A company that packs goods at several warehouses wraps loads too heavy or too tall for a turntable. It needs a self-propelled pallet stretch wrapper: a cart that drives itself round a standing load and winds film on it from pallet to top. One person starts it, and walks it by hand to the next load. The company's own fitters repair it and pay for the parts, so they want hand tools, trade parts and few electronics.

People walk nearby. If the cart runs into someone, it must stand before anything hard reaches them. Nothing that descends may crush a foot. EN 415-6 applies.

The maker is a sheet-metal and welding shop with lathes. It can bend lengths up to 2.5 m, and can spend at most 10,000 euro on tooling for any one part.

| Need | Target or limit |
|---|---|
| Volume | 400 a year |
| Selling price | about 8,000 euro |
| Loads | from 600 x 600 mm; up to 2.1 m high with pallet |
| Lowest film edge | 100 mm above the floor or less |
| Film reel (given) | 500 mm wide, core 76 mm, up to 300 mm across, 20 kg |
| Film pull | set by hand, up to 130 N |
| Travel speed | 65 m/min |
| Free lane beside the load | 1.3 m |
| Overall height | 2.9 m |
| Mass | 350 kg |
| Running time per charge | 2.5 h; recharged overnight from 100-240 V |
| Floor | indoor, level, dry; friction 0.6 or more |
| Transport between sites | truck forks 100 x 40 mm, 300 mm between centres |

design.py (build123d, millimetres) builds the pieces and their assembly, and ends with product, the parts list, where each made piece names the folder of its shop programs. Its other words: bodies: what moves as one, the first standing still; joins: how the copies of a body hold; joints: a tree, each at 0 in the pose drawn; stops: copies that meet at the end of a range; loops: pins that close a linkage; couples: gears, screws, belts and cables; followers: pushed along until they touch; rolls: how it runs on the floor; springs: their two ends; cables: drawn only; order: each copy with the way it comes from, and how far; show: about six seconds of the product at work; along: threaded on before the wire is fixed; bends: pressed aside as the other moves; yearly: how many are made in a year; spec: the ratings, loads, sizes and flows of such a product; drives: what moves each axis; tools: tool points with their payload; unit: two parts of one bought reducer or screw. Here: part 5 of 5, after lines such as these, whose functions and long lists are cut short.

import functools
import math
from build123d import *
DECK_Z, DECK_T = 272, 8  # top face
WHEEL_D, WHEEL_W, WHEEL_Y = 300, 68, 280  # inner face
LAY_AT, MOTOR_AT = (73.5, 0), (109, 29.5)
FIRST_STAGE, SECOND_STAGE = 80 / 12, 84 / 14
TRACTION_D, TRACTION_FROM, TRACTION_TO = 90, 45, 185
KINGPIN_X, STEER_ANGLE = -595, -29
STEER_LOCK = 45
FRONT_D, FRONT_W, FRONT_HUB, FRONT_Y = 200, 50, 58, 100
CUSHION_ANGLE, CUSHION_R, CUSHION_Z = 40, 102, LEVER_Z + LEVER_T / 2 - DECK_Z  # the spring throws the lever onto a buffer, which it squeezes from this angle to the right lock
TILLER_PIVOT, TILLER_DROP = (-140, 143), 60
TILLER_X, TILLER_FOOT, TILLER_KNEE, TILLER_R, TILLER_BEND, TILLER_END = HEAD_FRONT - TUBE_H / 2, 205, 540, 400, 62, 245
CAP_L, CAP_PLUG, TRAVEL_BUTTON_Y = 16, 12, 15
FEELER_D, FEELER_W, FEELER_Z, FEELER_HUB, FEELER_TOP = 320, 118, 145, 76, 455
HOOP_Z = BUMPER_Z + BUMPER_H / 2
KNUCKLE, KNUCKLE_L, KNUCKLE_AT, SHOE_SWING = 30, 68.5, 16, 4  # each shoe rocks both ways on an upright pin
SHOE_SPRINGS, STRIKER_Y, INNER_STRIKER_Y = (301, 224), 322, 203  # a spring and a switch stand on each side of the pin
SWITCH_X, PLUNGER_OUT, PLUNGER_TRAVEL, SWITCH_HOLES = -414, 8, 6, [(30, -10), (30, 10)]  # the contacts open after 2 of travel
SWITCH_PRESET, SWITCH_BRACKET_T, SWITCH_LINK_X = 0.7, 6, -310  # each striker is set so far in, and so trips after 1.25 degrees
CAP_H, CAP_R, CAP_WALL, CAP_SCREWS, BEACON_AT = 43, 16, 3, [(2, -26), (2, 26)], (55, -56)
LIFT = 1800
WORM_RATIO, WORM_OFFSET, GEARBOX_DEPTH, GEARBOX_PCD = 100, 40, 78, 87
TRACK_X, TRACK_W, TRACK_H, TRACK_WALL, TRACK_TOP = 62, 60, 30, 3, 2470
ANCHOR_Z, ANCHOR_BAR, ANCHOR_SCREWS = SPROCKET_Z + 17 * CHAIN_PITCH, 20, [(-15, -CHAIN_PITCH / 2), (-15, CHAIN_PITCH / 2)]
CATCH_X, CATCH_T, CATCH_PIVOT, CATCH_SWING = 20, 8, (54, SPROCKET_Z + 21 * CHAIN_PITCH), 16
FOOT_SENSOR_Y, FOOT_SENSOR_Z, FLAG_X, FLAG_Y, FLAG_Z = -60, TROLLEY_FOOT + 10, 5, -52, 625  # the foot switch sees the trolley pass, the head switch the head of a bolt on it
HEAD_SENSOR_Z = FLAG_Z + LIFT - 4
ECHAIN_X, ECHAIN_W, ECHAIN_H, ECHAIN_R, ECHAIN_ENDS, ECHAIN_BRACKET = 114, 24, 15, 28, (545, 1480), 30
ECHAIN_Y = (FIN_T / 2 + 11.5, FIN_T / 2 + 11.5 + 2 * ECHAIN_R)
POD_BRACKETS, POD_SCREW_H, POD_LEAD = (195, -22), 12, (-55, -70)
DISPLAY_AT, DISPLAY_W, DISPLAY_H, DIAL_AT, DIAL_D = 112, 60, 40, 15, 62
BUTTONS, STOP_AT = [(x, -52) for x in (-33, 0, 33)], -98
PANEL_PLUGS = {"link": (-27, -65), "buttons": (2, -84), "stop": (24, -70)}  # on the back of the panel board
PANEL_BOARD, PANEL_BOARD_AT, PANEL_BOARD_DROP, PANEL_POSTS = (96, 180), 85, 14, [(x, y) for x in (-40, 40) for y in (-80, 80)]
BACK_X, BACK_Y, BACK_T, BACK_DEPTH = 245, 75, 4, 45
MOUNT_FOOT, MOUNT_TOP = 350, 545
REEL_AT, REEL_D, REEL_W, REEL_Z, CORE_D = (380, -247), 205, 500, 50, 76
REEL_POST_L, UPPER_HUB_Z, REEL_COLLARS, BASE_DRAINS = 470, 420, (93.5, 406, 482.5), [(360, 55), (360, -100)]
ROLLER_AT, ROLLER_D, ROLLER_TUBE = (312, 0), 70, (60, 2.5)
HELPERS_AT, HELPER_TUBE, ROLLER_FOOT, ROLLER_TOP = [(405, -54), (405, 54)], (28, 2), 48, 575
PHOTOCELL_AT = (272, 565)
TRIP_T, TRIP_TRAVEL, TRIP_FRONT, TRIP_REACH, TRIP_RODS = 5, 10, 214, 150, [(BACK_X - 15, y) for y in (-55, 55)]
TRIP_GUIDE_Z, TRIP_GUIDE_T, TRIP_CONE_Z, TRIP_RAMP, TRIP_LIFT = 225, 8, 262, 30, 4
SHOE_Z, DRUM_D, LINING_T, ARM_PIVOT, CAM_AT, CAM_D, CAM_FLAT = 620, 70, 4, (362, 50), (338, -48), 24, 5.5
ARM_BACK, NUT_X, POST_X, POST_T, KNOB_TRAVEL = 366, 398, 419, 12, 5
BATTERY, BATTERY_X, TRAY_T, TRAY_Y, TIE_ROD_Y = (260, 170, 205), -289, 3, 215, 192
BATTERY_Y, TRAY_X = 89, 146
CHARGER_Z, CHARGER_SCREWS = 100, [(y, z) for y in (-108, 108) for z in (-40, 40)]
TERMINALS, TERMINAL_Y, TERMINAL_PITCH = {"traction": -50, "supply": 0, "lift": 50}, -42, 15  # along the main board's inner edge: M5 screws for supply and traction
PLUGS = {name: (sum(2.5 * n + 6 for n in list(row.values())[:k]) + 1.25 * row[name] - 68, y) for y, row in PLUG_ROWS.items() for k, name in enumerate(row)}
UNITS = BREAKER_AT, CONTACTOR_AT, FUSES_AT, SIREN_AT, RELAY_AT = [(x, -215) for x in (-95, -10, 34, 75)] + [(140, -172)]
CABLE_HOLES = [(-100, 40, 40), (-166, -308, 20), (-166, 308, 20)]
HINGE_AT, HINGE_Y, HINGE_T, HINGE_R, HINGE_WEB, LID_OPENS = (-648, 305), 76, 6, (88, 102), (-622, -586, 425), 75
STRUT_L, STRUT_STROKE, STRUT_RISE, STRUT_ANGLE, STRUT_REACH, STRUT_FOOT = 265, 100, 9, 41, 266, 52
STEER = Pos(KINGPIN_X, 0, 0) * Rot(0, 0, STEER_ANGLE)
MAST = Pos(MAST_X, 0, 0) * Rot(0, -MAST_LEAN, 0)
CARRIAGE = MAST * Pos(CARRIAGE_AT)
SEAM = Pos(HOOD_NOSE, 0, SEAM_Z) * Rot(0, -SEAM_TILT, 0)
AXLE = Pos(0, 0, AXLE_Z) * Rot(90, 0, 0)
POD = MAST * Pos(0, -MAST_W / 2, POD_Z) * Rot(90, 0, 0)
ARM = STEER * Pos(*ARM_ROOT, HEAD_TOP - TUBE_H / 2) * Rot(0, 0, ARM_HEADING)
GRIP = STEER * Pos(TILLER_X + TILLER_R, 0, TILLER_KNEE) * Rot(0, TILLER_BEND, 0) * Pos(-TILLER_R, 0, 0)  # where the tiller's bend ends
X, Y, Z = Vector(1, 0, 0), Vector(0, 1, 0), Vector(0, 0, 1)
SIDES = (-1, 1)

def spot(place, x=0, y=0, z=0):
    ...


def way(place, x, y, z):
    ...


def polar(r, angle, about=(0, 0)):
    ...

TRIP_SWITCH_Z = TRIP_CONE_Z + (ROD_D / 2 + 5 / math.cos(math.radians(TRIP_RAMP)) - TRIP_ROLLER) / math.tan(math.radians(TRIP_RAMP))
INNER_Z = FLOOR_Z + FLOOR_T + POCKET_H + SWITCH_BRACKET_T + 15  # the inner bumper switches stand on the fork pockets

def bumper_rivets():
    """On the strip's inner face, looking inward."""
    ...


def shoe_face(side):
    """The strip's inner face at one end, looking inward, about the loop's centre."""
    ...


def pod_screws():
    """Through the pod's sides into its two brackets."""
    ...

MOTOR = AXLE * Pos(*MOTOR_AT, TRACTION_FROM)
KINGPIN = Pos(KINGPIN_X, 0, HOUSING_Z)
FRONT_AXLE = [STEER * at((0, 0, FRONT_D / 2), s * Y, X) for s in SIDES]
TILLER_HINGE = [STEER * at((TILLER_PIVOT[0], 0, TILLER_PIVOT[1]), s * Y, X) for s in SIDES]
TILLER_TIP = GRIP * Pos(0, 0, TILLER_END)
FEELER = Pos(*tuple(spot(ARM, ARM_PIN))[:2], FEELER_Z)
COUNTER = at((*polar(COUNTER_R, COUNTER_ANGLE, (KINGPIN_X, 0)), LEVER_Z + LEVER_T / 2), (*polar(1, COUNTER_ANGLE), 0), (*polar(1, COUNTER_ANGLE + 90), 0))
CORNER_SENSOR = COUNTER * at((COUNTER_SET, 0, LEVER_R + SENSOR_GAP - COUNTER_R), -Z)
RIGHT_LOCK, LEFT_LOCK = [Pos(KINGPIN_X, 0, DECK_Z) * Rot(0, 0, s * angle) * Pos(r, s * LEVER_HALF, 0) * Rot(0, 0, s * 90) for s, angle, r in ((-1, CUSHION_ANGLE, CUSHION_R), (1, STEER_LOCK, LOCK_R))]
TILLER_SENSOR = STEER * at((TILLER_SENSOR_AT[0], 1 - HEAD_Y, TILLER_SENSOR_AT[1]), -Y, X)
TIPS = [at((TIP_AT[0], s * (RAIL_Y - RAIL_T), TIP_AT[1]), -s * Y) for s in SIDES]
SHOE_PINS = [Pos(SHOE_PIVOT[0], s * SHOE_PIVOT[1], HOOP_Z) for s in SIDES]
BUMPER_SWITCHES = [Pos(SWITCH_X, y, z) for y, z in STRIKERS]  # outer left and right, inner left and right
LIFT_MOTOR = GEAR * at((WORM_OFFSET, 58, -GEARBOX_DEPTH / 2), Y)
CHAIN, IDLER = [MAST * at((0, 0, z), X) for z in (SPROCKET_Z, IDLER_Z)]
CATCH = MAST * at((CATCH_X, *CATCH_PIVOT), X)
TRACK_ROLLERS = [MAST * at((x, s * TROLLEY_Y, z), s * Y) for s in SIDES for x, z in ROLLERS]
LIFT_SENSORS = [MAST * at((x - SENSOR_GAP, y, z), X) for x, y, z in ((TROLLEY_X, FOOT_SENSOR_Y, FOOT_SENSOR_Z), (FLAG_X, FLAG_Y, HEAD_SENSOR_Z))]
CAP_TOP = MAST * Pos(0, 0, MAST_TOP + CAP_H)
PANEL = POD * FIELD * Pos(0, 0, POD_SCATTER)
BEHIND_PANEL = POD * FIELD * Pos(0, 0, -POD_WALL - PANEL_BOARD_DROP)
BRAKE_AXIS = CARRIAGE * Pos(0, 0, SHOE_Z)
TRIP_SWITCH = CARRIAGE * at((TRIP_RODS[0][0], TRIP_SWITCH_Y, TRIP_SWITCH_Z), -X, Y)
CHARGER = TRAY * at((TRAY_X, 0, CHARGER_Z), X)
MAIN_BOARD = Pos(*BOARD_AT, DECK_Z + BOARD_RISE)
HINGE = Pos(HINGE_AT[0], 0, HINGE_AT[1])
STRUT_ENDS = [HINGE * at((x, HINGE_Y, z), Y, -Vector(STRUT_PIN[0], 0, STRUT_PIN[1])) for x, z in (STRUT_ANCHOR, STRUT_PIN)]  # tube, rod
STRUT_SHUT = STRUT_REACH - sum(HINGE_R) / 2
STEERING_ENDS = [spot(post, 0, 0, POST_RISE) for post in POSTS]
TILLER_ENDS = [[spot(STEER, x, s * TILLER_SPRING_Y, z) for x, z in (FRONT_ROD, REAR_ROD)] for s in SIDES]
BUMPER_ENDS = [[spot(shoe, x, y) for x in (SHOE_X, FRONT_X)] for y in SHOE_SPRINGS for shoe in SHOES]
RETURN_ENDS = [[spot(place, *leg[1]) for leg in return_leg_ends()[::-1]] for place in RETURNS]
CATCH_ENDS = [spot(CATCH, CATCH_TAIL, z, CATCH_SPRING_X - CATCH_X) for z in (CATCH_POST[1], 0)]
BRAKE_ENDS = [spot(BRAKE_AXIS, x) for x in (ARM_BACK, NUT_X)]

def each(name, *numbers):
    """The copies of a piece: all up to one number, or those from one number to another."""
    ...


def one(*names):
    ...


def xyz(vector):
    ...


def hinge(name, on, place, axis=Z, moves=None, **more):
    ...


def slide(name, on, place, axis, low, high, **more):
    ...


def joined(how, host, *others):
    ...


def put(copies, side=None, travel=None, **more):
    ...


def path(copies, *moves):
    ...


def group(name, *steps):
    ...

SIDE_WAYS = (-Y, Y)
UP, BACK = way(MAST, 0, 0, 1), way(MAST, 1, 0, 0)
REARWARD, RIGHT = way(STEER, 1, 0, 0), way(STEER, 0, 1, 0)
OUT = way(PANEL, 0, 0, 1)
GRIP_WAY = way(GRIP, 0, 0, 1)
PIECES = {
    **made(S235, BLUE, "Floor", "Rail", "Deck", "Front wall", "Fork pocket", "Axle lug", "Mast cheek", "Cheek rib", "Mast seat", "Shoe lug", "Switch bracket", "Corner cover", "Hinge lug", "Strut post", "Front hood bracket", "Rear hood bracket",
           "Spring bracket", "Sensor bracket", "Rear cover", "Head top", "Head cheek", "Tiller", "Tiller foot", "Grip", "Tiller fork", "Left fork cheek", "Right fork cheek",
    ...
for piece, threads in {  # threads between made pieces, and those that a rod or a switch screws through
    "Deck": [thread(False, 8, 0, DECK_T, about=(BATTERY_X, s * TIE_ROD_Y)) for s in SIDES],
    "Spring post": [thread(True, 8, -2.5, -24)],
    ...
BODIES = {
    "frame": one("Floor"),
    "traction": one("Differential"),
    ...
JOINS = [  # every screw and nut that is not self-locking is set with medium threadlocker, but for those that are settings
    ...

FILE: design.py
    *joined("snap", "Deck", "Motor lead grommet", *each("Switch lead grommet", 2)), *joined("snap", "Left mast shell", "Panel lead grommet"), *joined("snap", "Carriage back", "Photocell grommet"),
    *[join for k in (1, 2) for join in joined("snap", f"Rail-{k}", f"Rail grommet-{k}")],
    # Bonded, soldered and resting
    *joined("glue", "Bumper strip", "Bumper"), *joined("glue", "Brake roller", "Roller sleeve", "Brake roller foot", "Brake journal"), *joined("glue", "Brake arm", "Brake lining"),
    *joined("glue", "Head top", "Tiller buffer"),
    *joined("glue", "Hood band", "Left nose insert", "Right nose insert", *each("Lid pad", 2)), *joined("glue", "Hood lid", "Left vent", "Right vent", "Hinge block"),
    *[join for k in (1, 2) for join in joined("glue", f"Helper roller-{k}", f"Helper foot-{k}", f"Helper journal-{k}")],
    *joined("glue", "Pod", "Bezel", "Button shield"), *joined("solder", "Panel board", "Display", "Encoder"), *joined("rests", "Lower hub", "Reel core"),
]

JOINTS = [
    hinge("traction", "frame", AXLE), hinge("layshaft", "frame", AXLE * Pos(*LAY_AT)), hinge("traction rotor", "frame", MOTOR),
    hinge("left wheel", "frame", AXLE * Pos(0, 0, WHEEL_Y)), hinge("right wheel", "frame", AXLE * Pos(0, 0, -WHEEL_Y)),
    hinge("steering", "frame", KINGPIN, range=[-STEER_LOCK - STEER_ANGLE, STEER_LOCK - STEER_ANGLE]),
    *[hinge(f"{side} front wheel", "steering", FRONT_AXLE[0] * Pos(0, 0, s * FRONT_Y)) for s, side in ((1, "left"), (-1, "right"))],
    hinge("tiller", "steering", TILLER_HINGE[0], range=[0, TILLER_DROP]),
    hinge("feeler wheel", "steering", FEELER),
    *[hinge(f"{side} shoe", "frame", pin, -s * Z, range=[-SHOE_SWING, SHOE_SWING], flexes="Bumper strip-1") for side, s, pin in zip(("left", "right"), SIDES, SHOE_PINS)],  # the hoop's folding is not drawn
    *[slide(f"plunger {k + 1}", "frame", switch, X, -SWITCH_PRESET, PLUNGER_TRAVEL - SWITCH_PRESET) for k, switch in enumerate(BUMPER_SWITCHES)],
    *[hinge(f"tip roller {k + 1}", "frame", tip) for k, tip in enumerate(TIPS)],
    slide("lift", "frame", MAST * Pos(TRACK_X, 0, ANCHOR_Z), Z, 0, LIFT, moves="carriage"),
    hinge("sprocket", "frame", CHAIN), hinge("lift rotor", "frame", LIFT_MOTOR), hinge("idler", "frame", IDLER),
    *[hinge(f"track roller {k + 1}", "carriage", place) for k, place in enumerate(TRACK_ROLLERS)],
    hinge("catch", "carriage", CATCH, range=[0, CATCH_SWING]),
    slide("trip plate", "carriage", CARRIAGE * Pos(*TRIP_RODS[0], TRIP_GUIDE_Z), Z, 0, TRIP_TRAVEL, holds_by="hand"), slide("trip plunger", "carriage", TRIP_SWITCH, X, 0, PLUNGER_TRAVEL),
    hinge("brake roller", "carriage", CARRIAGE * Pos(*ROLLER_AT, REEL_Z)), *[hinge(f"helper roller {k + 1}", "carriage", CARRIAGE * Pos(*p, REEL_Z)) for k, p in enumerate(HELPERS_AT)],
    hinge("brake arm", "carriage", CARRIAGE * Pos(*ARM_PIVOT, SHOE_Z), range=[0, 1.5]),
    hinge("release lever", "carriage", CARRIAGE * Pos(*CAM_AT, SHOE_Z), holds_by=one("Release cam", "Brake arm")),
    hinge("tension knob", "carriage", BRAKE_AXIS * Pos(POST_X), X, range=[-360 * KNOB_TRAVEL / 1.5, 360 * KNOB_TRAVEL / 1.5]),
    slide("pressure nut", "carriage", BRAKE_AXIS * Pos(NUT_X), X, -KNOB_TRAVEL, KNOB_TRAVEL),
    hinge("reel", "carriage", CARRIAGE * Pos(*REEL_AT, REEL_Z)), hinge("upper hub", "carriage", CARRIAGE * Pos(*REEL_AT, UPPER_HUB_Z)),
    hinge("dial", "frame", PANEL * Pos(0, DIAL_AT)),
    slide("stop button", "frame", PANEL * Pos(0, STOP_AT), -Z, 0, 5, holds_by=one("Emergency stop", "Emergency stop head")),
    hinge("hood", "frame", HINGE, -Y, range=[0, LID_OPENS], after={"tiller": TILLER_DROP}),
    hinge("strut tube", "frame", STRUT_ENDS[0] * Pos(0, 0, STRUT_RISE)),
    slide("strut rod", "strut tube", STRUT_ENDS[0] * Pos(STRUT_SHUT, 0, STRUT_RISE), X, STRUT_L - STRUT_STROKE - STRUT_SHUT, STRUT_L - STRUT_SHUT),
]


def roller_bearings(k):
    """Pressed onto a roller's journals on the bench, by their inner rings."""
    return [put([f"Roller bearing outer-{n}", f"Roller bearing inner-{n}"], side, 60) for n, side in ((k, -UP), (k + 3, UP))]


ORDER = [
    # The chassis is welded and coated
    put("Floor"), put(each("Fork pocket", 2), Z, 80), put(each("Switch bracket", 3, 4), Z, 30),
    *[step for k in (1, 2) for step in (put(f"Rail-{k}", SIDE_WAYS[k - 1], 100), put(f"Axle lug-{k}", Z, 200), put(f"Switch bracket-{k}", SIDE_WAYS[k - 1], 100))],
    put("Front wall", -X, 400), put(each("Shoe lug", 4) + one("Corner cover"), -X, 40), put("Deck", Z, 100), put(each("Mast seat", 2), Z, 60),
    put(each("Mast cheek", 2) + each("Hinge lug", 2) + each("Front hood bracket", 2) + each("Rear hood bracket", 2) + one("Steering stop", "Buffer post", "Spring bracket", "Sensor bracket", "Strut post"), Z, 200),
    put(each("Cheek rib", 2), -Y, 30), put(each("Cheek rib", 3, 4), Y, 30),
    put(each("Tip roller", 2) + each("Tip roller sleeve", 2), -Z, 70),
    *[step for k, side in zip((1, 2), SIDE_WAYS) for step in (put(f"Tip roller bolt-{k}", side, 50), path(f"Tip roller nut-{k}", -14 * side, -55 * Z))],
    # Traction
    put(one("Axle case", "Differential", "Layshaft", "Traction stator", "Traction rotor", "Traction brake")
        + [copy for name in ("Half shaft", "Axle bearing inner", "Axle bearing outer", "Axle seal") for copy in each(name, 2)], X, 320),
    put(each("Axle bolt", 4), X, 260), put("Rear cover", X, 100),
    *[step for k, side in zip((1, 2), SIDE_WAYS) for step in (
        put(each("Rear cover screw", 2 * k - 1, 2 * k), side, 100), put(f"Wheel key-{k}", X, 20), put([f"Drive wheel-{k}", f"Drive tyre-{k}"], side, 120), put(f"Wheel washer-{k}", side, 60),
        put(f"Wheel nut-{k}", side, 60), put(f"Wheel disc-{k}", side, 30), put(each("Disc screw", 3 * k - 2, 3 * k), side, 30), put(f"Hub plug-{k}", side, 30))],
    put("Antistatic strap", -X, 40), put("Strap screw", -X, 40), put(one("Motor lead grommet") + each("Switch lead grommet", 2), Z, 30),
    # The bumper's switches and shoes
    put(each("Bumper switch", 2) + each("Switch plunger", 2), path=[[10, 0, 0], [0, 0, -120]]), put(each("Switch screw", 4), -Z, 120),
    *[step for k, side in zip((1, 2), SIDE_WAYS) for step in (
        path(f"Rail grommet-{k}", 20 * side, -120 * Z), path([f"Bumper switch-{k + 2}", f"Switch plunger-{k + 2}"], 40 * X, -INNER_STRIKER_Y * side, -140 * Z))],
    put(each("Switch screw", 5, 8), Z, 190), put(each("Spring seat", 8)[1::2], -X, 30), put(each("Bumper spring", 4), -X, 30),
    *[step for k, s in zip((1, 2), SIDES) for step in (
        group(f"shoe {k}", put(f"Bumper shoe-{k}"), put(f"Knuckle-{k}", -s * Y, 30), put(f"Shoe arm-{k}", -s * Y, 30), put(f"Knuckle bush-{2 * k - 1}", -Z, 30), put(f"Knuckle bush-{2 * k}", Z, 30),
              *[put(copy, X, 30) for n in (k, k + 2) for copy in (f"Spring seat-{2 * n - 1}", f"Striker nut-{n}", f"Striker-{n}")]),
        put(f"@shoe {k}", (-1, 0, 0), 120), path(f"Shoe pin-{k}", 105 * Z, -150 * X + 250 * s * Y), put(f"Shoe pin clip-{k}", -X, 30))],
    # Steering head and feeler, with the chassis on trestles
    group("housing", put("Kingpin housing"), put(["Kingpin bearing outer-1", "Kingpin bearing inner-1"], -Z, 30), put("Kingpin spacer", Z, 80), put(["Kingpin bearing outer-2", "Kingpin bearing inner-2"], Z, 30)),
    put("@housing", Z, 60), put(each("Housing screw", 4), Z, 80), put("Steering buffer", way(RIGHT_LOCK, -1, 0, 0), 20),
    group("feeler arm", put("Arm plate"), put("Feeler arm", -Z, 200)),
    group("head", put("Head top"), put("Kingpin", Z, 40), put(each("Head cheek", 2), -Z, 40), put("Front axle", RIGHT, 200), put("Tiller bush-1", -RIGHT, 20), put("Tiller bush-2", RIGHT, 20),
          put("Tiller buffer", Z, 20), put("Tiller sensor", -RIGHT, 50), path("Tiller sensor nut", 35 * RIGHT, -160 * Z), path("Kingpin lead bush-2", -12 * Z, 120 * REARWARD),
          *[step for k, side in ((1, -RIGHT), (2, RIGHT)) for step in (put([f"Front wheel-{k}", f"Front tyre-{k}"], side, 80), put(f"Front washer-{k}", side, 20), put(f"Front wheel screw-{k}", side, 40))],
          put("@feeler arm", Z, 260), put(each("Arm screw", 2), Z, 50), put(each("Arm nut", 2), -Z, 30), put("Rear spring rod", -RIGHT, 140), put(each("Rod clip", 3, 4), REARWARD, 30)),
    put("@head", -Z, 450, turn={"at": xyz(KINGPIN.position), "axis": xyz(Z), "angle": STEER_LOCK}), put("Kingpin shim", Z, 60), put("Steering lever", Z, 60), put("Kingpin washer", Z, 60), put("Kingpin nut", Z, 60), put("Kingpin lead bush-1", Z, 20),
    put(each("Spring post", 2), Z, 40), path("Spring post nut-1", -16 * Z, 70 * X, 120 * Z), path("Spring post nut-2", -22 * Z, -40 * X, 120 * Z),
    put("Corner sensor nut-2", Z, 40), put("Corner sensor", way(COUNTER, 0, 0, 1), 50), put("Corner sensor nut", way(COUNTER, 0, 0, 1), 40), put("Steering spring", Z, 60),
    group("feeler pin", put("Feeler pin"), put("Feeler nut-1", Z, 180), put("Feeler washer-1", Z, 180)),
    put("Arm sleeve", way(ARM, 1, 0, 0), 110), put("@feeler pin", -Z, 200), put("Feeler washer-2", Z, 120), put("Feeler nut-2", Z, 120), put("Arm plug", way(ARM, 1, 0, 0), 40),
    put(one("Feeler rim", "Feeler tyre", "Feeler sleeve"), -Z, 100), put("Feeler bolt washer", -Z, 60), put("Feeler bolt", -Z, 140),
    # Bumper
    group("bumper", put("Bumper"), put("Clamp plate-1", Y, 30), put("Clamp plate-2", -Y, 30), put("Bumper strip", X, 700), *[put(f"Bumper rivet-{k + 1}", way(place, 0, 0, 1), 20) for k, place in enumerate(bumper_rivets())]),
    put("@bumper", -Z, 200),
    put(each("Shoe screw", 2), way(shoe_face(-1), 0, 0, 1), 40), put(each("Shoe screw", 3, 4), way(shoe_face(1), 0, 0, 1), 40),
    # The mast is welded, coated and fitted out lying
    *[group(f"pod bracket {k}", put(f"Pod bracket-{k}"), *[put(f"Pod nut-{n}", way(POD * pod_screws()[n - 1], 0, 0, -1), 10) for n in (k, k + 2)]) for k in (1, 2)],
    group("left shell", put("Left mast shell"), put("Track-1", Y, 150), put("@pod bracket 1", -Y, 30), put("@pod bracket 2", -Y, 30)),
    group("bridge", put("Bridge-1"), put(each("Bridge nut", 5, 6), Y, 30), put(each("Bridge nut", 7, 8), -Y, 30)),
    group("right shell", put("Right mast shell"), put("Track-2", -Y, 150), put("Catch rack", -Y, 150)),
    group("trolley", put("Trolley"), put("Fin", BACK, 100), put("Mount plate", BACK, 40), put("Chain anchor", -BACK, 40),
          *[put([f"Track roller stud-{k}", f"Track roller-{k}"], SIDE_WAYS[k > 2], 30) for k in range(1, 5)], put(each("Track roller nut", 2), Y, 30), put(each("Track roller nut", 3, 4), -Y, 30),
          put(one("Catch stud", "Long spring anchor"), -BACK, 30), put("Catch washer", -BACK, 30),
          group("catch", put("Catch"), put(one("Chain clevis", "Short spring anchor"), -BACK, 30), put("Clevis screw", BACK, 30)), put("@catch", -BACK, 40), put("Catch screw", -BACK, 40),
          put("Catch nut", BACK, 12), put("Catch spring", -BACK, 40), put("Flag nut", -BACK, 20), put("Flag bolt", -BACK, 50), put("Energy chain bracket", Y, 30), put(each("Chain bracket screw", 2), -Y, 30)),
    group("lift drive", put("Motor bridge"), put(each("Bridge nut", 2), Y, 30), put(each("Bridge nut", 3, 4), -Y, 30), put(one("Lift gearbox", "Worm wheel", "Lift stator", "Lift rotor"), -BACK, 140), put(each("Gearbox screw", 4), BACK, 40),
          put("Sprocket key", Y, 20), put("Sprocket", BACK, 50), put("Sprocket set screw", -UP, 30), put("Sprocket guard", BACK, 50), put(each("Guard screw", 2), BACK, 60),
          put("Lift sensor-1", BACK, 80), put("Lift sensor nut-1", BACK, 70)),
    group("idler", put("Idler pin"), put(one("Idler", "Idler ring"), BACK, 40), put("Idler clip", UP, 30)),
    group("cap", put("Mast cap"), put(one("Beacon base", "Beacon lens"), UP, 30), put("Beacon nut", -UP, 60)),
    group("mast", put("@left shell"), put("@bridge", Y, 200), put(each("Bridge", 2, 3), Y, 200), put("Crown", Y, 200), put(each("Mast strap", 5), Y, 200), put("@right shell", Y, 200),
          path("@idler", 19.2 * BACK, -78 * Y, 120 * UP), path("Idler washer", -20 * BACK, 90 * UP), path("Idler nut", -20 * BACK, 90 * UP), put("Tension rod", UP, 140), put("Tension nut", UP, 70),
          path("Buffer-2", -12 * UP, -62 * Y, 90 * UP), path("Lift sensor-2", 28 * BACK, 110 * UP), path("Lift sensor nut-2", -22 * BACK, 110 * UP),
          put("@trolley", -UP, 400), put("@lift drive", -UP, 300), put(each("Mast shim", 2), -UP, 80), put(each("Bridge screw", 2), -Y, 20), put(each("Bridge screw", 3, 4), Y, 20),
          put(one("Chain", "Chain lug"), in_place="threaded"), put(each("Chain lug screw", 2), -BACK, 170), put("Energy chain", in_place="threaded"), put(each("Energy chain screw", 2), BACK, 20),
          put("Mast panel", -BACK, 30), put(each("Mast panel screw", 10), -BACK, 20),
          put(each("Cap post", 2), UP, 30), put("@cap", UP, 90), put(each("Cap washer", 2), UP, 30), put(each("Cap screw", 2), UP, 30), put("Eye lock nut", UP, 30), put("Lifting eye", UP, 30)),
    put("Buffer-1", Z, 40), put("@mast", UP, 560), put(each("Mast shim", 3, 6), -BACK, 110),  # it hangs by its eye
    *[step for k, side in zip((1, 2), SIDE_WAYS) for step in (put(each("Mast washer", 4 * k - 3, 4 * k), side, 20), put(each("Mast bolt", 4 * k - 3, 4 * k), side, 40))],
    # Panel
    put("Panel lead grommet", -Y, 30),
    group("panel board", put("Panel board"), put("Display", OUT, 30), put(one("Encoder", "Encoder shaft"), OUT, 30), put(each("Panel post", 4), OUT, 30), put(each("Panel board screw", 4), -OUT, 20)),
    group("pod", put("Pod"), put(one("Bezel", "Button shield"), OUT, 20), put(one("Start button", "Reset button", "Power button"), OUT, 50), put(one("Emergency stop", "Emergency stop head"), OUT, 60),
          put(each("Button nut", 4), -OUT, 70), put("@panel board", -OUT, 80), put(each("Panel post screw", 4), OUT, 20), put("Dial", OUT, 30)),
    put("@pod", -Y, 80), put(each("Pod screw", 2), way(POD * pod_screws()[0], 0, 0, 1), 30), put(each("Pod screw", 3, 4), way(POD * pod_screws()[2], 0, 0, 1), 30),
    # Film carriage
    group("carriage frame", put("Carriage base"), put("Reel post", UP, 30), put("Carriage back", UP, 30), put("Carriage pad", UP, 30),
          put("Trip guide", -BACK, 40), put(each("Brake plate dowel", 2), UP, 30), put(each("Trip bush", 4), -BACK, 40), put(each("Trip bush screw", 5, 8), -UP, 40), put(each("Trip bush screw", 4), UP, 40),
          put("Photocell", Y, 50), path("Photocell nut", -35 * Y, 60 * BACK), put("Photocell grommet", -BACK, 20),
          group("trip plate", put("Trip plate"), put(each("Trip rod", 2), UP, 20), put(each("Trip plate screw", 2), -UP, 20)), put("@trip plate", -UP, 260), put(each("Trip rod clip", 2), -BACK, 30),
          put(one("Trip switch", "Trip plunger"), -BACK, 40), put(each("Trip switch screw", 2), -BACK, 50)),
    put("@carriage frame", BACK, 100), put(each("Carriage bolt", 4), BACK, 80),
    group("brake roller", put("Brake roller"), put("Brake roller foot", -UP, 40), put("Brake journal", UP, 40), put("Roller sleeve", -UP, 560), *roller_bearings(1)),
    *[group(f"helper {k}", put(f"Helper roller-{k}"), put(f"Helper foot-{k}", -UP, 40), put(f"Helper journal-{k}", UP, 40), *roller_bearings(k + 1)) for k in (1, 2)],
    path("@brake roller", 8.5 * UP, 200 * BACK), put("@helper 1", UP, 30), put("@helper 2", UP, 30),
    group("brake arm", put("Brake arm"), put("Brake lining", -BACK, 30)),
    group("spindle", put("Spindle"), group("nut", put("Pressure nut"), put("Pointer", UP, 30)), put("@nut", -BACK, 50), put("Brake spring", -BACK, 50), put("Spindle post", BACK, 60), put("Brake clip-2", UP, 30), put("Knob nut", BACK, 40), put("Tension knob", BACK, 40)),
    group("brake head", put("Brake plate"), put("Release cam", UP, 30), put("Brake clip", BACK, 30),
          put("@spindle", UP, 40), put(each("Spindle post screw", 2), -UP, 40)),
    put("@brake head", UP, 80), put(each("Brake plate screw", 2), UP, 40), put("Brake drum", UP, 60), put("Drum set screw", -BACK, 30),
    put("Brake arm spacer", UP, 30), put("@brake arm", UP, 110), put("Brake arm screw", UP, 50),
    put(each("Brake cover post", 4), UP, 30), put("Brake cover", UP, 120), put(each("Brake cover screw", 4), UP, 40), put("Release lever", UP, 30),
    put("Lower hub", UP, 480), put("Hub collar-1", UP, 420), put("Hub collar-2", UP, 110), put("Upper hub", UP, 100), put("Hub collar-3", UP, 40), put(each("Hub set screw", 3), BACK, 30),
    # Electrics
    group("tray", put("Battery tray"), put("Charger", X, 30), put(each("Charger screw", 4), X, 70), put(each("Charger nut", 4), -X, 20)), put("@tray", Z, 250), put(each("Tray screw", 4), Z, 60), put(each("Tie rod", 2), Z, 60),
    put(each("Board post", 6), Z, 30), put("Main board", Z, 30), put(each("Board screw", 6), Z, 30), put("Board cover", Z, 80), put(each("Board cover screw", 4), Z, 70),
    put(one("Main breaker", "Contactor", "Fuse holder", "Siren"), Z, 100), put(each("Unit screw", 8), Z, 90), put("Safety relay", X, 120), put(each("Unit screw", 9, 10), Z, 600),
    *[put([f"Battery-{k}", f"Battery lid-{k}"], Z, 250) for k in (1, 2)], put("Battery clamp", Z, 60), put(each("Tie rod nut", 2), Z, 40),
    # Hood and tiller
    put("Lid hinge", Z, 200), *[step for k, side in zip((1, 2), SIDE_WAYS) for step in (put(f"Lid hinge screw-{k}", side, 25), put(f"Lid hinge nut-{k}", -side, 15), put(f"Lid stop screw-{k}", side, 20))],
    put(one("Strut tube", "Strut rod") + each("Strut stud", 2), Y, 30),  # its studs are screwed in, and it is snapped on with the hinge swung open
    group("band", put("Hood band"), put(one("Left nose insert", "Right nose insert"), -X, 100), put(each("Lid pad", 2), Z, 20)),
    path("@band", 340 * UP, -500 * X), *[put(each(name, 4), way(SEAM, 0, 0, 1), 30) for name in ("Band washer", "Band screw")],
    group("lid", put("Hood lid"), put("Hinge block", -Z, 150), put(one("Left vent", "Right vent"), Z - X, 60)),
    path("@lid", 320 * UP, -400 * X), *[path(f"Hinge block screw-{k}", -75 * Z, 145 * side, -120 * Z) for k, side in zip((1, 2), SIDE_WAYS)],
    group("tiller cap", put("Tiller cap"), put(each("Travel button", 2), GRIP_WAY, 50), put(each("Travel button nut", 2), -GRIP_WAY, 50)),
    group("fork", put("Tiller fork"), put(one("Left fork cheek", "Right fork cheek"), -Z, 60)),
    group("tiller", put("Tiller"), put("Tiller foot", -Z, 30), put("Grip-1", -RIGHT, 40), put("Grip-2", RIGHT, 40), put("@tiller cap", GRIP_WAY, 40), put("Tiller cap screw", way(GRIP, 1, 0, 0), 20), put("Nut bar", -Z, 170), put("@fork", -REARWARD, 220),
          put(each("Tiller screw", 3), -REARWARD, 40), put("Front spring rod", RIGHT, 140), put(each("Rod clip", 2), -REARWARD, 30)),
    group("return springs", put("Spring mandrel"), put("Return spring-1", -RIGHT, 40), put("Return spring-2", RIGHT, 40)),
    path("@tiller", -150 * REARWARD, 200 * Z), put("@return springs", -Z, 160), put("Tiller pin", -RIGHT, 110), put("Tiller pin nut", RIGHT, 30), *[path(f"Tiller spring-{k}", 24 * Z, 90 * s * RIGHT) for k, s in zip((1, 2), SIDES)],
    put(one("Reel core", "Film"), UP, 480),
]


def cable(d, colour, *route):
    """A lead along straight runs with rounded corners; a body's name in the route carries the points after it."""
    body, points, through = "frame", [], []
    for item in route:
        body, points = (item, points) if isinstance(item, str) else (body, points + [(body, Vector(item))])
    for k, ((first, a), (second, b)) in enumerate(zip(points, points[1:])):
        heading, run = (b - a).normalized(), (b - a).length
        lead, tail = [0 if end else min(5 * d, run / (1 + (len(points) > 2 and 0 < k < len(points) - 2))) for end in (k == 0, k == len(points) - 2)]
        through += [[on, xyz(p), xyz(heading)] for on, p in [(first, a + heading * lead), (second, b - heading * tail)][:1 + (lead + tail < run - 1)]]
    last = [points[-1][0], xyz(points[-1][1]), xyz(heading)]
    return {"d": d, "finish": f"{colour} rubber", "through": through + [last] * (through[-1] != last)}


def plug(name, lane=None):
    """From a plug of the main board, under its cover, to a lane across the deck; or outward, to run ahead along the right side."""
    x, y, z = spot(MAIN_BOARD, *PLUGS[name], 8)
    start = [(x, y, z), (x, y, z + 23)]
    round_cheek = [(-56, 138, z + 23)] * (x > -45)
    return start + ([(x, 144, z + 23), *round_cheek, (lane, 112, DECK_Z + 22)] if lane else [(x, 275, z + 23), (-170, 275, z + 10)])


def terminal(name, pole=0):
    x, y, z = spot(MAIN_BOARD, TERMINALS[name] + pole * TERMINAL_PITCH / 2, TERMINAL_Y - 5, 8)
    return [(x, y, z), (x, 140, z)]


def up_the_mast(lane, y):
    """Into the mast under its front strip."""
    return [(lane, y, DECK_Z + 22), spot(MAST, -114, y, 320)]


def tail(place):
    """Toward the tail of a proximity switch."""
    return [spot(place, 0, 0, -86), spot(place, 0, 0, -66)]


def panel_plug(name):
    x, y = PANEL_PLUGS[name]
    return [spot(BEHIND_PANEL, x, PANEL_BOARD_AT + y, z) for z in (-8, -26)]


def to_the_carriage(lane, x):
    """Up the mast's front, over its head, through the energy chain, and out along the fin's top edge."""
    (moving, fixed), (low, high), y = ECHAIN_Y, ECHAIN_ENDS, 6 + x - ECHAIN_X
    bow = [spot(MAST, x, *polar(ECHAIN_R, -angle, (moving + ECHAIN_R, low - 30))) for angle in range(0, 181, 45)]
    side = (x - ECHAIN_X) * 0.7
    return [*up_the_mast(lane, y), spot(MAST, -114, y, 2440), spot(MAST, -80, fixed, 2474), spot(MAST, x, fixed, 2474), spot(MAST, x, fixed, high), *bow,
            "carriage", spot(MAST, x, moving, low + 60), *[spot(MAST, 104, across, 662) for across in (moving, side)], spot(MAST, 152, side, 570)]


POLE_Z = DECK_Z + BATTERY[2] + 10
MINUS, PLUS = [Vector(BATTERY_X + 100, s * BATTERY_Y, POLE_Z) for s in (1, -1)]
BREAKER_IN, BREAKER_OUT = [Vector(BREAKER_AT[0] + s * 18, BREAKER_AT[1], DECK_Z + 32) for s in SIDES]
FUSES = Vector(*FUSES_AT, DECK_Z + 16)
SWITCH_IN, SWITCH_OUT = [Vector(CONTACTOR_AT[0] + s * 14, CONTACTOR_AT[1], DECK_Z + 74) for s in SIDES]
DOWN_X, DOWN_Y, _ = CABLE_HOLES[0]
TILLER_LOOP_Z = 135  # the tiller's lead hangs in a free loop between the head's cheeks, which pays out as the tiller is pulled down
CABLES = [  # the ties and clips that hold them every 200 are not drawn
    cable(8, "black", PLUS - 200 * X + 3 * Z, MINUS - 200 * X + 3 * Z),
    cable(8, "red", PLUS + 3 * Z, (BREAKER_IN.X, -150, POLE_Z + 3), BREAKER_IN + 70 * Z, BREAKER_IN),
    cable(8, "red", BREAKER_OUT, BREAKER_OUT + 75 * Z, SWITCH_IN + 33 * Z, SWITCH_IN),
    cable(8, "red", SWITCH_OUT + 2 * Z, SWITCH_OUT + 2 * Z + 55 * Y, (-60, -140, DECK_Z + 12), (-60, 120, DECK_Z + 12), terminal("supply", -1)[0]),
    cable(8, "black", MINUS + 3 * Z, (-110, 140, POLE_Z + 3), (-70, 142, 370), *terminal("supply", 1)[::-1]),
    cable(4, "red", BREAKER_OUT + 2 * Z, BREAKER_OUT + (0, -45, 2), FUSES + (-6, -45, 0), FUSES + (-6, -20, 0)),
    cable(4, "red", BREAKER_IN + 2 * Z, BREAKER_IN + (0, -53, 2), FUSES + (6, -53, 0), FUSES + (6, -20, 0)),
    cable(4, "black", *plug("charger", -62), (-62, 85, DECK_Z + 40), spot(CHARGER, 70, -80, 24), spot(CHARGER, 70, -55, 24)),
    cable(8, "black", *plug("relay")[:2], *[(-58, y, DECK_Z + 46) for y in (140, RELAY_AT[1])], *[(RELAY_AT[0] - 40, RELAY_AT[1], DECK_Z + z) for z in (115, 75)]),  # round both mast cheeks
    cable(4, "red", spot(CHARGER, -98, 0, 24), spot(CHARGER, -135, 0, 24), (-95, -175, DECK_Z + CHARGER_Z), FUSES + (6, 45, 84), FUSES + (6, 45, 0), FUSES + (6, 20, 0)),
    cable(4, "black", spot(CHARGER, 60, 55, 24), spot(CHARGER, 60, 125, 24), MINUS + 3 * Z + 25 * X, MINUS + 3 * Z),
    cable(4, "red", *plug("logic", -72), (-72, -136, DECK_Z + 30), (FUSES.X - 6, -136, DECK_Z + 30), FUSES + (-6, 45, 0), FUSES + (-6, 20, 0)),
    cable(5, "black", *plug("contactor", -67), (-67, -150, DECK_Z + 30), (CONTACTOR_AT[0], -150, DECK_Z + 30), (CONTACTOR_AT[0], CONTACTOR_AT[1] + 21, DECK_Z + 30)),
    cable(4, "black", *plug("siren", -77), (-77, -144, DECK_Z + 22), (SIREN_AT[0], -144, DECK_Z + 22), (SIREN_AT[0], SIREN_AT[1] + 22, DECK_Z + 22)),
    cable(10, "black", *terminal("traction"), (DOWN_X - 3, DOWN_Y, DECK_Z + 40), (DOWN_X - 3, DOWN_Y, 215), (-20, -120, 215), spot(MOTOR, -TRACTION_D / 2, 0, 120)),
    cable(4, "black", *plug("brake", -82), (DOWN_X + 8, DOWN_Y - 5, DECK_Z + 22), (DOWN_X + 8, DOWN_Y - 5, 236), (30, -200, 225), spot(MOTOR, -42, 0, 158)),
    cable(5, "black", *plug("right bumper"), (*CABLE_HOLES[2][:2], DECK_Z + 33), (*CABLE_HOLES[2][:2], HOOP_Z), spot(BUMPER_SWITCHES[1], 120), spot(BUMPER_SWITCHES[1], 62)),
    cable(5, "black", *plug("left bumper", -134), (-134, -262, DECK_Z + 22), (*CABLE_HOLES[1][:2], DECK_Z + 33), (*CABLE_HOLES[1][:2], HOOP_Z), spot(BUMPER_SWITCHES[0], 120), spot(BUMPER_SWITCHES[0], 62)),
    *[cable(5, "black", spot(inner, 62), spot(inner, SWITCH_LINK_X - SWITCH_X), spot(outer, SWITCH_LINK_X - SWITCH_X, -8 * s, INNER_Z - HOOP_Z), spot(outer, 62, -8 * s, 8))
      for outer, inner, s in zip(BUMPER_SWITCHES, BUMPER_SWITCHES[2:], SIDES)],
    cable(4, "black", *plug("corner"), (-200, 232, DECK_Z + 14), (-430, 232, DECK_Z + 14), (-430, -170, DECK_Z + 14), (-428, -178, DECK_Z + 48), spot(CORNER_SENSOR, 0, 0, -106), tail(CORNER_SENSOR)[1]),

    cable(3.5, "black", *plug("upright"), (-200, 248, DECK_Z + 14), (-466, 248, DECK_Z + 14), (-510, 100, 310), (-500, 40, 409), (KINGPIN_X, -2.3, 409), "steering", spot(STEER, 0, -2.3, 186), spot(STEER, -12, 20, 186),
          spot(TILLER_SENSOR, 0, 0, -60), spot(TILLER_SENSOR, 0, 0, -40)),
    cable(4.5, "black", *plug("tiller"), (-200, 240, DECK_Z + 14), (-460, 240, DECK_Z + 14), (-503, 100, 310), (-494, 44, 409), (KINGPIN_X, 2, 409), "steering",
          spot(STEER, 0, 2, TILLER_LOOP_Z), spot(STEER, -55, 12, TILLER_LOOP_Z), spot(STEER, -95, 12, 178), spot(STEER, -120, 12, 178),
          "tiller", spot(STEER, -165, 12, 168), spot(STEER, TILLER_X, 12, 168), spot(STEER, TILLER_X, 0, TILLER_KNEE),
          *[spot(STEER, x, 0, z) for x, z in (polar(TILLER_R, 180 - TILLER_BEND * k / 4, (TILLER_X + TILLER_R, TILLER_KNEE)) for k in range(1, 5))],
          spot(TILLER_TIP, 0, -TRAVEL_BUTTON_Y, -70), spot(TILLER_TIP, 0, -TRAVEL_BUTTON_Y, CAP_L - 32)),
    cable(2, "black", "tiller", *[spot(TILLER_TIP, 0, s * TRAVEL_BUTTON_Y, CAP_L - z) for s, z in ((-1, 32), (-1, 46), (1, 46), (1, 32))]),
    cable(8, "black", *terminal("lift"), (-66, 140, DECK_Z + 36), (-66, 36, DECK_Z + 36), spot(MAST, -112, 36, 330), spot(MAST, -112, 36, 500), spot(LIFT_MOTOR, 0, 38, 115)),
    cable(4, "black", *plug("foot", -87), *up_the_mast(-87, -40), spot(MAST, -110, FOOT_SENSOR_Y, FOOT_SENSOR_Z), *tail(LIFT_SENSORS[0])),
    cable(4, "black", *plug("pulse", -92), *up_the_mast(-92, 20), spot(MAST, -114, 20, 570), spot(LIFT_MOTOR, -20, 0, 167), spot(LIFT_MOTOR, -20, 0, 130)),
    cable(4, "black", *plug("head", -97), *up_the_mast(-97, -30), spot(MAST, -114, -30, 2330), spot(MAST, -114, FLAG_Y, 2380), spot(MAST, -114, FLAG_Y, HEAD_SENSOR_Z), tail(LIFT_SENSORS[1])[1]),
    cable(4, "black", *plug("beacon", -102), *up_the_mast(-102, -20), spot(MAST, -114, -20, 2400), spot(MAST, -80, BEACON_AT[1], 2474), spot(MAST, *BEACON_AT, 2474), spot(CAP_TOP, *BEACON_AT, -14)),
    cable(8, "black", *plug("panel", -108), *up_the_mast(-108, -8), spot(MAST, -114, -8, 1340), spot(POD, *POD_LEAD, -40), spot(POD, *POD_LEAD, 22), *panel_plug("link")[::-1]),
    cable(4, "black", *plug("photocell", -114), *to_the_carriage(-114, ECHAIN_X - 3), *[spot(CARRIAGE, x, y, PHOTOCELL_AT[1]) for x, y in ((BACK_X - 12, 0), (PHOTOCELL_AT[0] - 4, 0), (PHOTOCELL_AT[0], BACK_Y - 34))]),
    cable(5, "black", *plug("trip", -120), *to_the_carriage(-120, ECHAIN_X + 3), spot(CARRIAGE, 228, 38, MOUNT_TOP), spot(CARRIAGE, 228, 38, TRIP_SWITCH_Z), spot(TRIP_SWITCH, 62)),
    cable(5, "black", *panel_plug("stop"), spot(PANEL, 24, -30, -46), spot(PANEL, 24, STOP_AT, -36), spot(PANEL, 9, STOP_AT, -36)),
    *[cable(3, "black", *panel_plug("buttons"), spot(PANEL, x, y, -44), spot(PANEL, x, y, -31)) for x, y in BUTTONS],
]


def running(distance):
    """How far the wheels, the reel and the brake roller have turned when the cart has run so far."""
    return {joint: round(360 * distance / (math.pi * d)) for joint, d in {
        "traction": WHEEL_D, "left front wheel": FRONT_D, "right front wheel": FRONT_D, "feeler wheel": FEELER_D, "reel": REEL_D, "brake roller": -ROLLER_D}.items()}


product = {
    "name": "Self-propelled pallet stretch wrapper",
    "yearly": 400,
    "pieces": PIECES,
    "bodies": BODIES,
    "joins": JOINS,
    "joints": JOINTS,
    "stops": [{"joint": joint, "at": value, "between": one(a, b)} for joint, value, a, b in (
        ("steering", -STEER_LOCK - STEER_ANGLE, "Steering lever", "Steering buffer"), ("steering", STEER_LOCK - STEER_ANGLE, "Steering lever", "Steering stop"),
        ("tiller", 0, "Tiller", "Tiller buffer"), ("tiller", TILLER_DROP, "Front spring rod", "Head cheek"),
        *[(f"{side} shoe", value, f"Bumper shoe-{k}", f"Shoe lug-{2 * k}") for k, side in ((1, "left"), (2, "right")) for value in (-SHOE_SWING, SHOE_SWING)],
        ("trip plate", 0, "Trip rod clip", "Trip guide"), ("trip plate", TRIP_TRAVEL, "Trip plate", "Carriage base"),
        ("catch", 0, "Catch", "Catch stud"), ("lift", 0, "Fin", "Buffer-1"), ("lift", LIFT, "Fin", "Buffer-2"), ("hood", 0, "Hood lid", "Lid pad"), ("hood", LID_OPENS, "Lid hinge", "Lid stop screw"))],
    "loops": [{"between": ["hood", "strut rod"], "at": xyz(spot(STRUT_ENDS[1], 0, 0, STRUT_RISE)), "axis": xyz(Y)}],
    "couples": [
        {"follows": "layshaft", "drive": "traction", "ratio": -SECOND_STAGE, "between": one("Layshaft", "Differential"), "unit": True},
        {"follows": "traction rotor", "drive": "layshaft", "ratio": -FIRST_STAGE, "between": one("Traction rotor", "Layshaft"), "unit": True},
        *[{"follows": f"{side} wheel", "drive": "traction", "ratio": 1, "between": one(f"Half shaft-{k}", "Differential"), "unit": True} for k, side in ((1, "left"), (2, "right"))],  # in a turn the differential lets them differ
        {"follows": "sprocket", "drive": "lift", "between": one("Sprocket", "Chain lug"), "belt": "Chain-1"},
        {"follows": "idler", "drive": "sprocket", "between": one("Idler", "Sprocket"), "belt": "Chain-1"},
        {"follows": "lift rotor", "drive": "sprocket", "ratio": WORM_RATIO, "between": one("Lift rotor", "Worm wheel"), "unit": True},
        {"follows": "pressure nut", "drive": "tension knob", "ratio": -1.5 / 360, "between": one("Pressure nut", "Spindle")},
    ],
    "followers": [
        *[{"joint": f"plunger {k}", "between": [f"Switch plunger-{k}", f"Striker-{k}"], "toward": -1} for k in range(1, 5)],
        {"joint": "trip plunger", "between": one("Trip plunger", "Trip rod"), "toward": -1},
        {"joint": "brake arm", "between": one("Brake arm", "Release cam"), "toward": -1},
    ],
    "bends": [one("Bumper strip", copy) for copy in one("Bumper shoe", "Clamp plate") + each("Shoe screw", 2)] + [one("Steering buffer", "Steering lever")],
    "springs": [{"copy": copy, "from": [a, xyz(ends[0])], "to": [b, xyz(ends[1])]} for copy, a, b, ends in (
        ("Steering spring-1", "steering", "frame", STEERING_ENDS), ("Catch spring-1", "carriage", "catch", CATCH_ENDS), ("Brake spring-1", "brake arm", "pressure nut", BRAKE_ENDS),
        *[(f"Tiller spring-{k + 1}", "tiller", "steering", TILLER_ENDS[k]) for k in (0, 1)], *[(f"Return spring-{k + 1}", "tiller", "steering", RETURN_ENDS[k]) for k in (0, 1)],
        *[(f"Bumper spring-{k + 1}", f"{side} shoe", "frame", BUMPER_ENDS[k]) for k, side in enumerate(2 * ("left", "right"))])],
    "rolls": {"along": [-1, 0, 0], "wheels": [["left wheel", "Drive tyre-1"], ["right wheel", "Drive tyre-2"]], "driven_by": "left wheel"},
    "drives": [
        {"joint": "traction", "by": one("Traction stator", "Traction rotor"), "rated": 40, "peak": 100, "speed": 414, "brake": True},
        {"joint": "lift", "by": one("Lift stator", "Lift rotor"), "rated": 650, "peak": 1300, "speed": 77, "brake": True},
    ],
    # Supply: two 12 V 75 Ah batteries in series. The 50 A breaker is also the main isolator.
    #   Drive rail, 24 V, 26 A rated and 61 A peak, 6 mm2: through breaker and contactor to two M5 terminals on the main board.
    #   Logic rail, 24 V 2 A: through breaker, 5 A blade fuse and a latch on the board, which the power button sets, and the controller drops when idle or at 21 V.
    #   Charger, 10 A: through the 15 A blade fuse to the battery's side of the breaker, so that it charges with everything off.
    # Traction motor (18 A, 45 A peak; M5 terminals, 4 mm2) and lift motor (8 A, 16 A peak; 20 A fuse, 2.5 mm2): each a synchronous bridge of four N switches,
    #   whose gate driver amplifies the shunt's signal and chops at the peak current by itself.
    # Traction brake and contactor coil: low-side outputs with Zener clamps, which drop them within 25 ms. Beacon and siren: low-side outputs with clamp diodes.
    # Stop circuit: the stop button and the guards (four bumper switches, the trip plate's switch) lie in series on both channels of the safety relay.
    #   It stays off until the reset button is pressed, whose loop runs through the contactor's mirror contact. Its two outputs have only ground pins beside them in their plug:
    #   one feeds the contactor, through the charger's inhibit contact; the other feeds the brake, and enables both bridges. The controller compares them.
    #   A guard that opens shorts both motors through gates on the board within 5 ms, ahead of relay and brake: the tyres skid, and the carriage stands within 1.5.
    #   The controller counts the carriage's height, and lowers the top speed with it, from 65 m a minute at the foot to 55 at the head.
    # Precharge: 33 ohms fill the drive rail's capacitors in half a second. The controller reads the rail, and closes the contactor only then, on 40 A at most.
    # Backing off: while the power button is held, a relay on each channel bridges the guards, but not the stop button. After a reset the start button then
    #   creeps astern off a bumper stop, or raises the carriage off its trip plate, for as long as both are held. With a guard open the gates pass no other way.
    # Corner, foot, head and tiller switches, the lift motor's Hall encoder: 24 V inputs, each by its own lead and plug.
    #   The travel buttons count only with the tiller pulled down, and the start button only with it upright.
    # Panel board (display, dial, three buttons): a twelve-core lead with 24 V, RS-485, both stop channels, and the reset and power buttons.
    "cables": CABLES,
    "tools": [{"on": "Reel post-1", "at": xyz(spot(CARRIAGE, *REEL_AT, REEL_Z + REEL_W / 2)), "payload_kg": 20}],
    "order": ORDER,
    "show": [
        {"move": {"steering": -STEER_ANGLE}, "seconds": 0.8},
        {"move": {"lift": LIFT, **running(1300)}, "seconds": 2.6, "steady": True},
        {"move": {"steering": -CUSHION_ANGLE - STEER_ANGLE}, "seconds": 0.8},
        {"move": {"lift": 0, **running(2400)}, "seconds": 2.2, "steady": True},
    ],
    "spec": {"grams": 317000, "volts": 24, "watts": 500, "work": [{"drive": "lift", "by": "motor", "out": "lift", "travel": LIFT, "newtons": 80, "rated": 650}]},
}
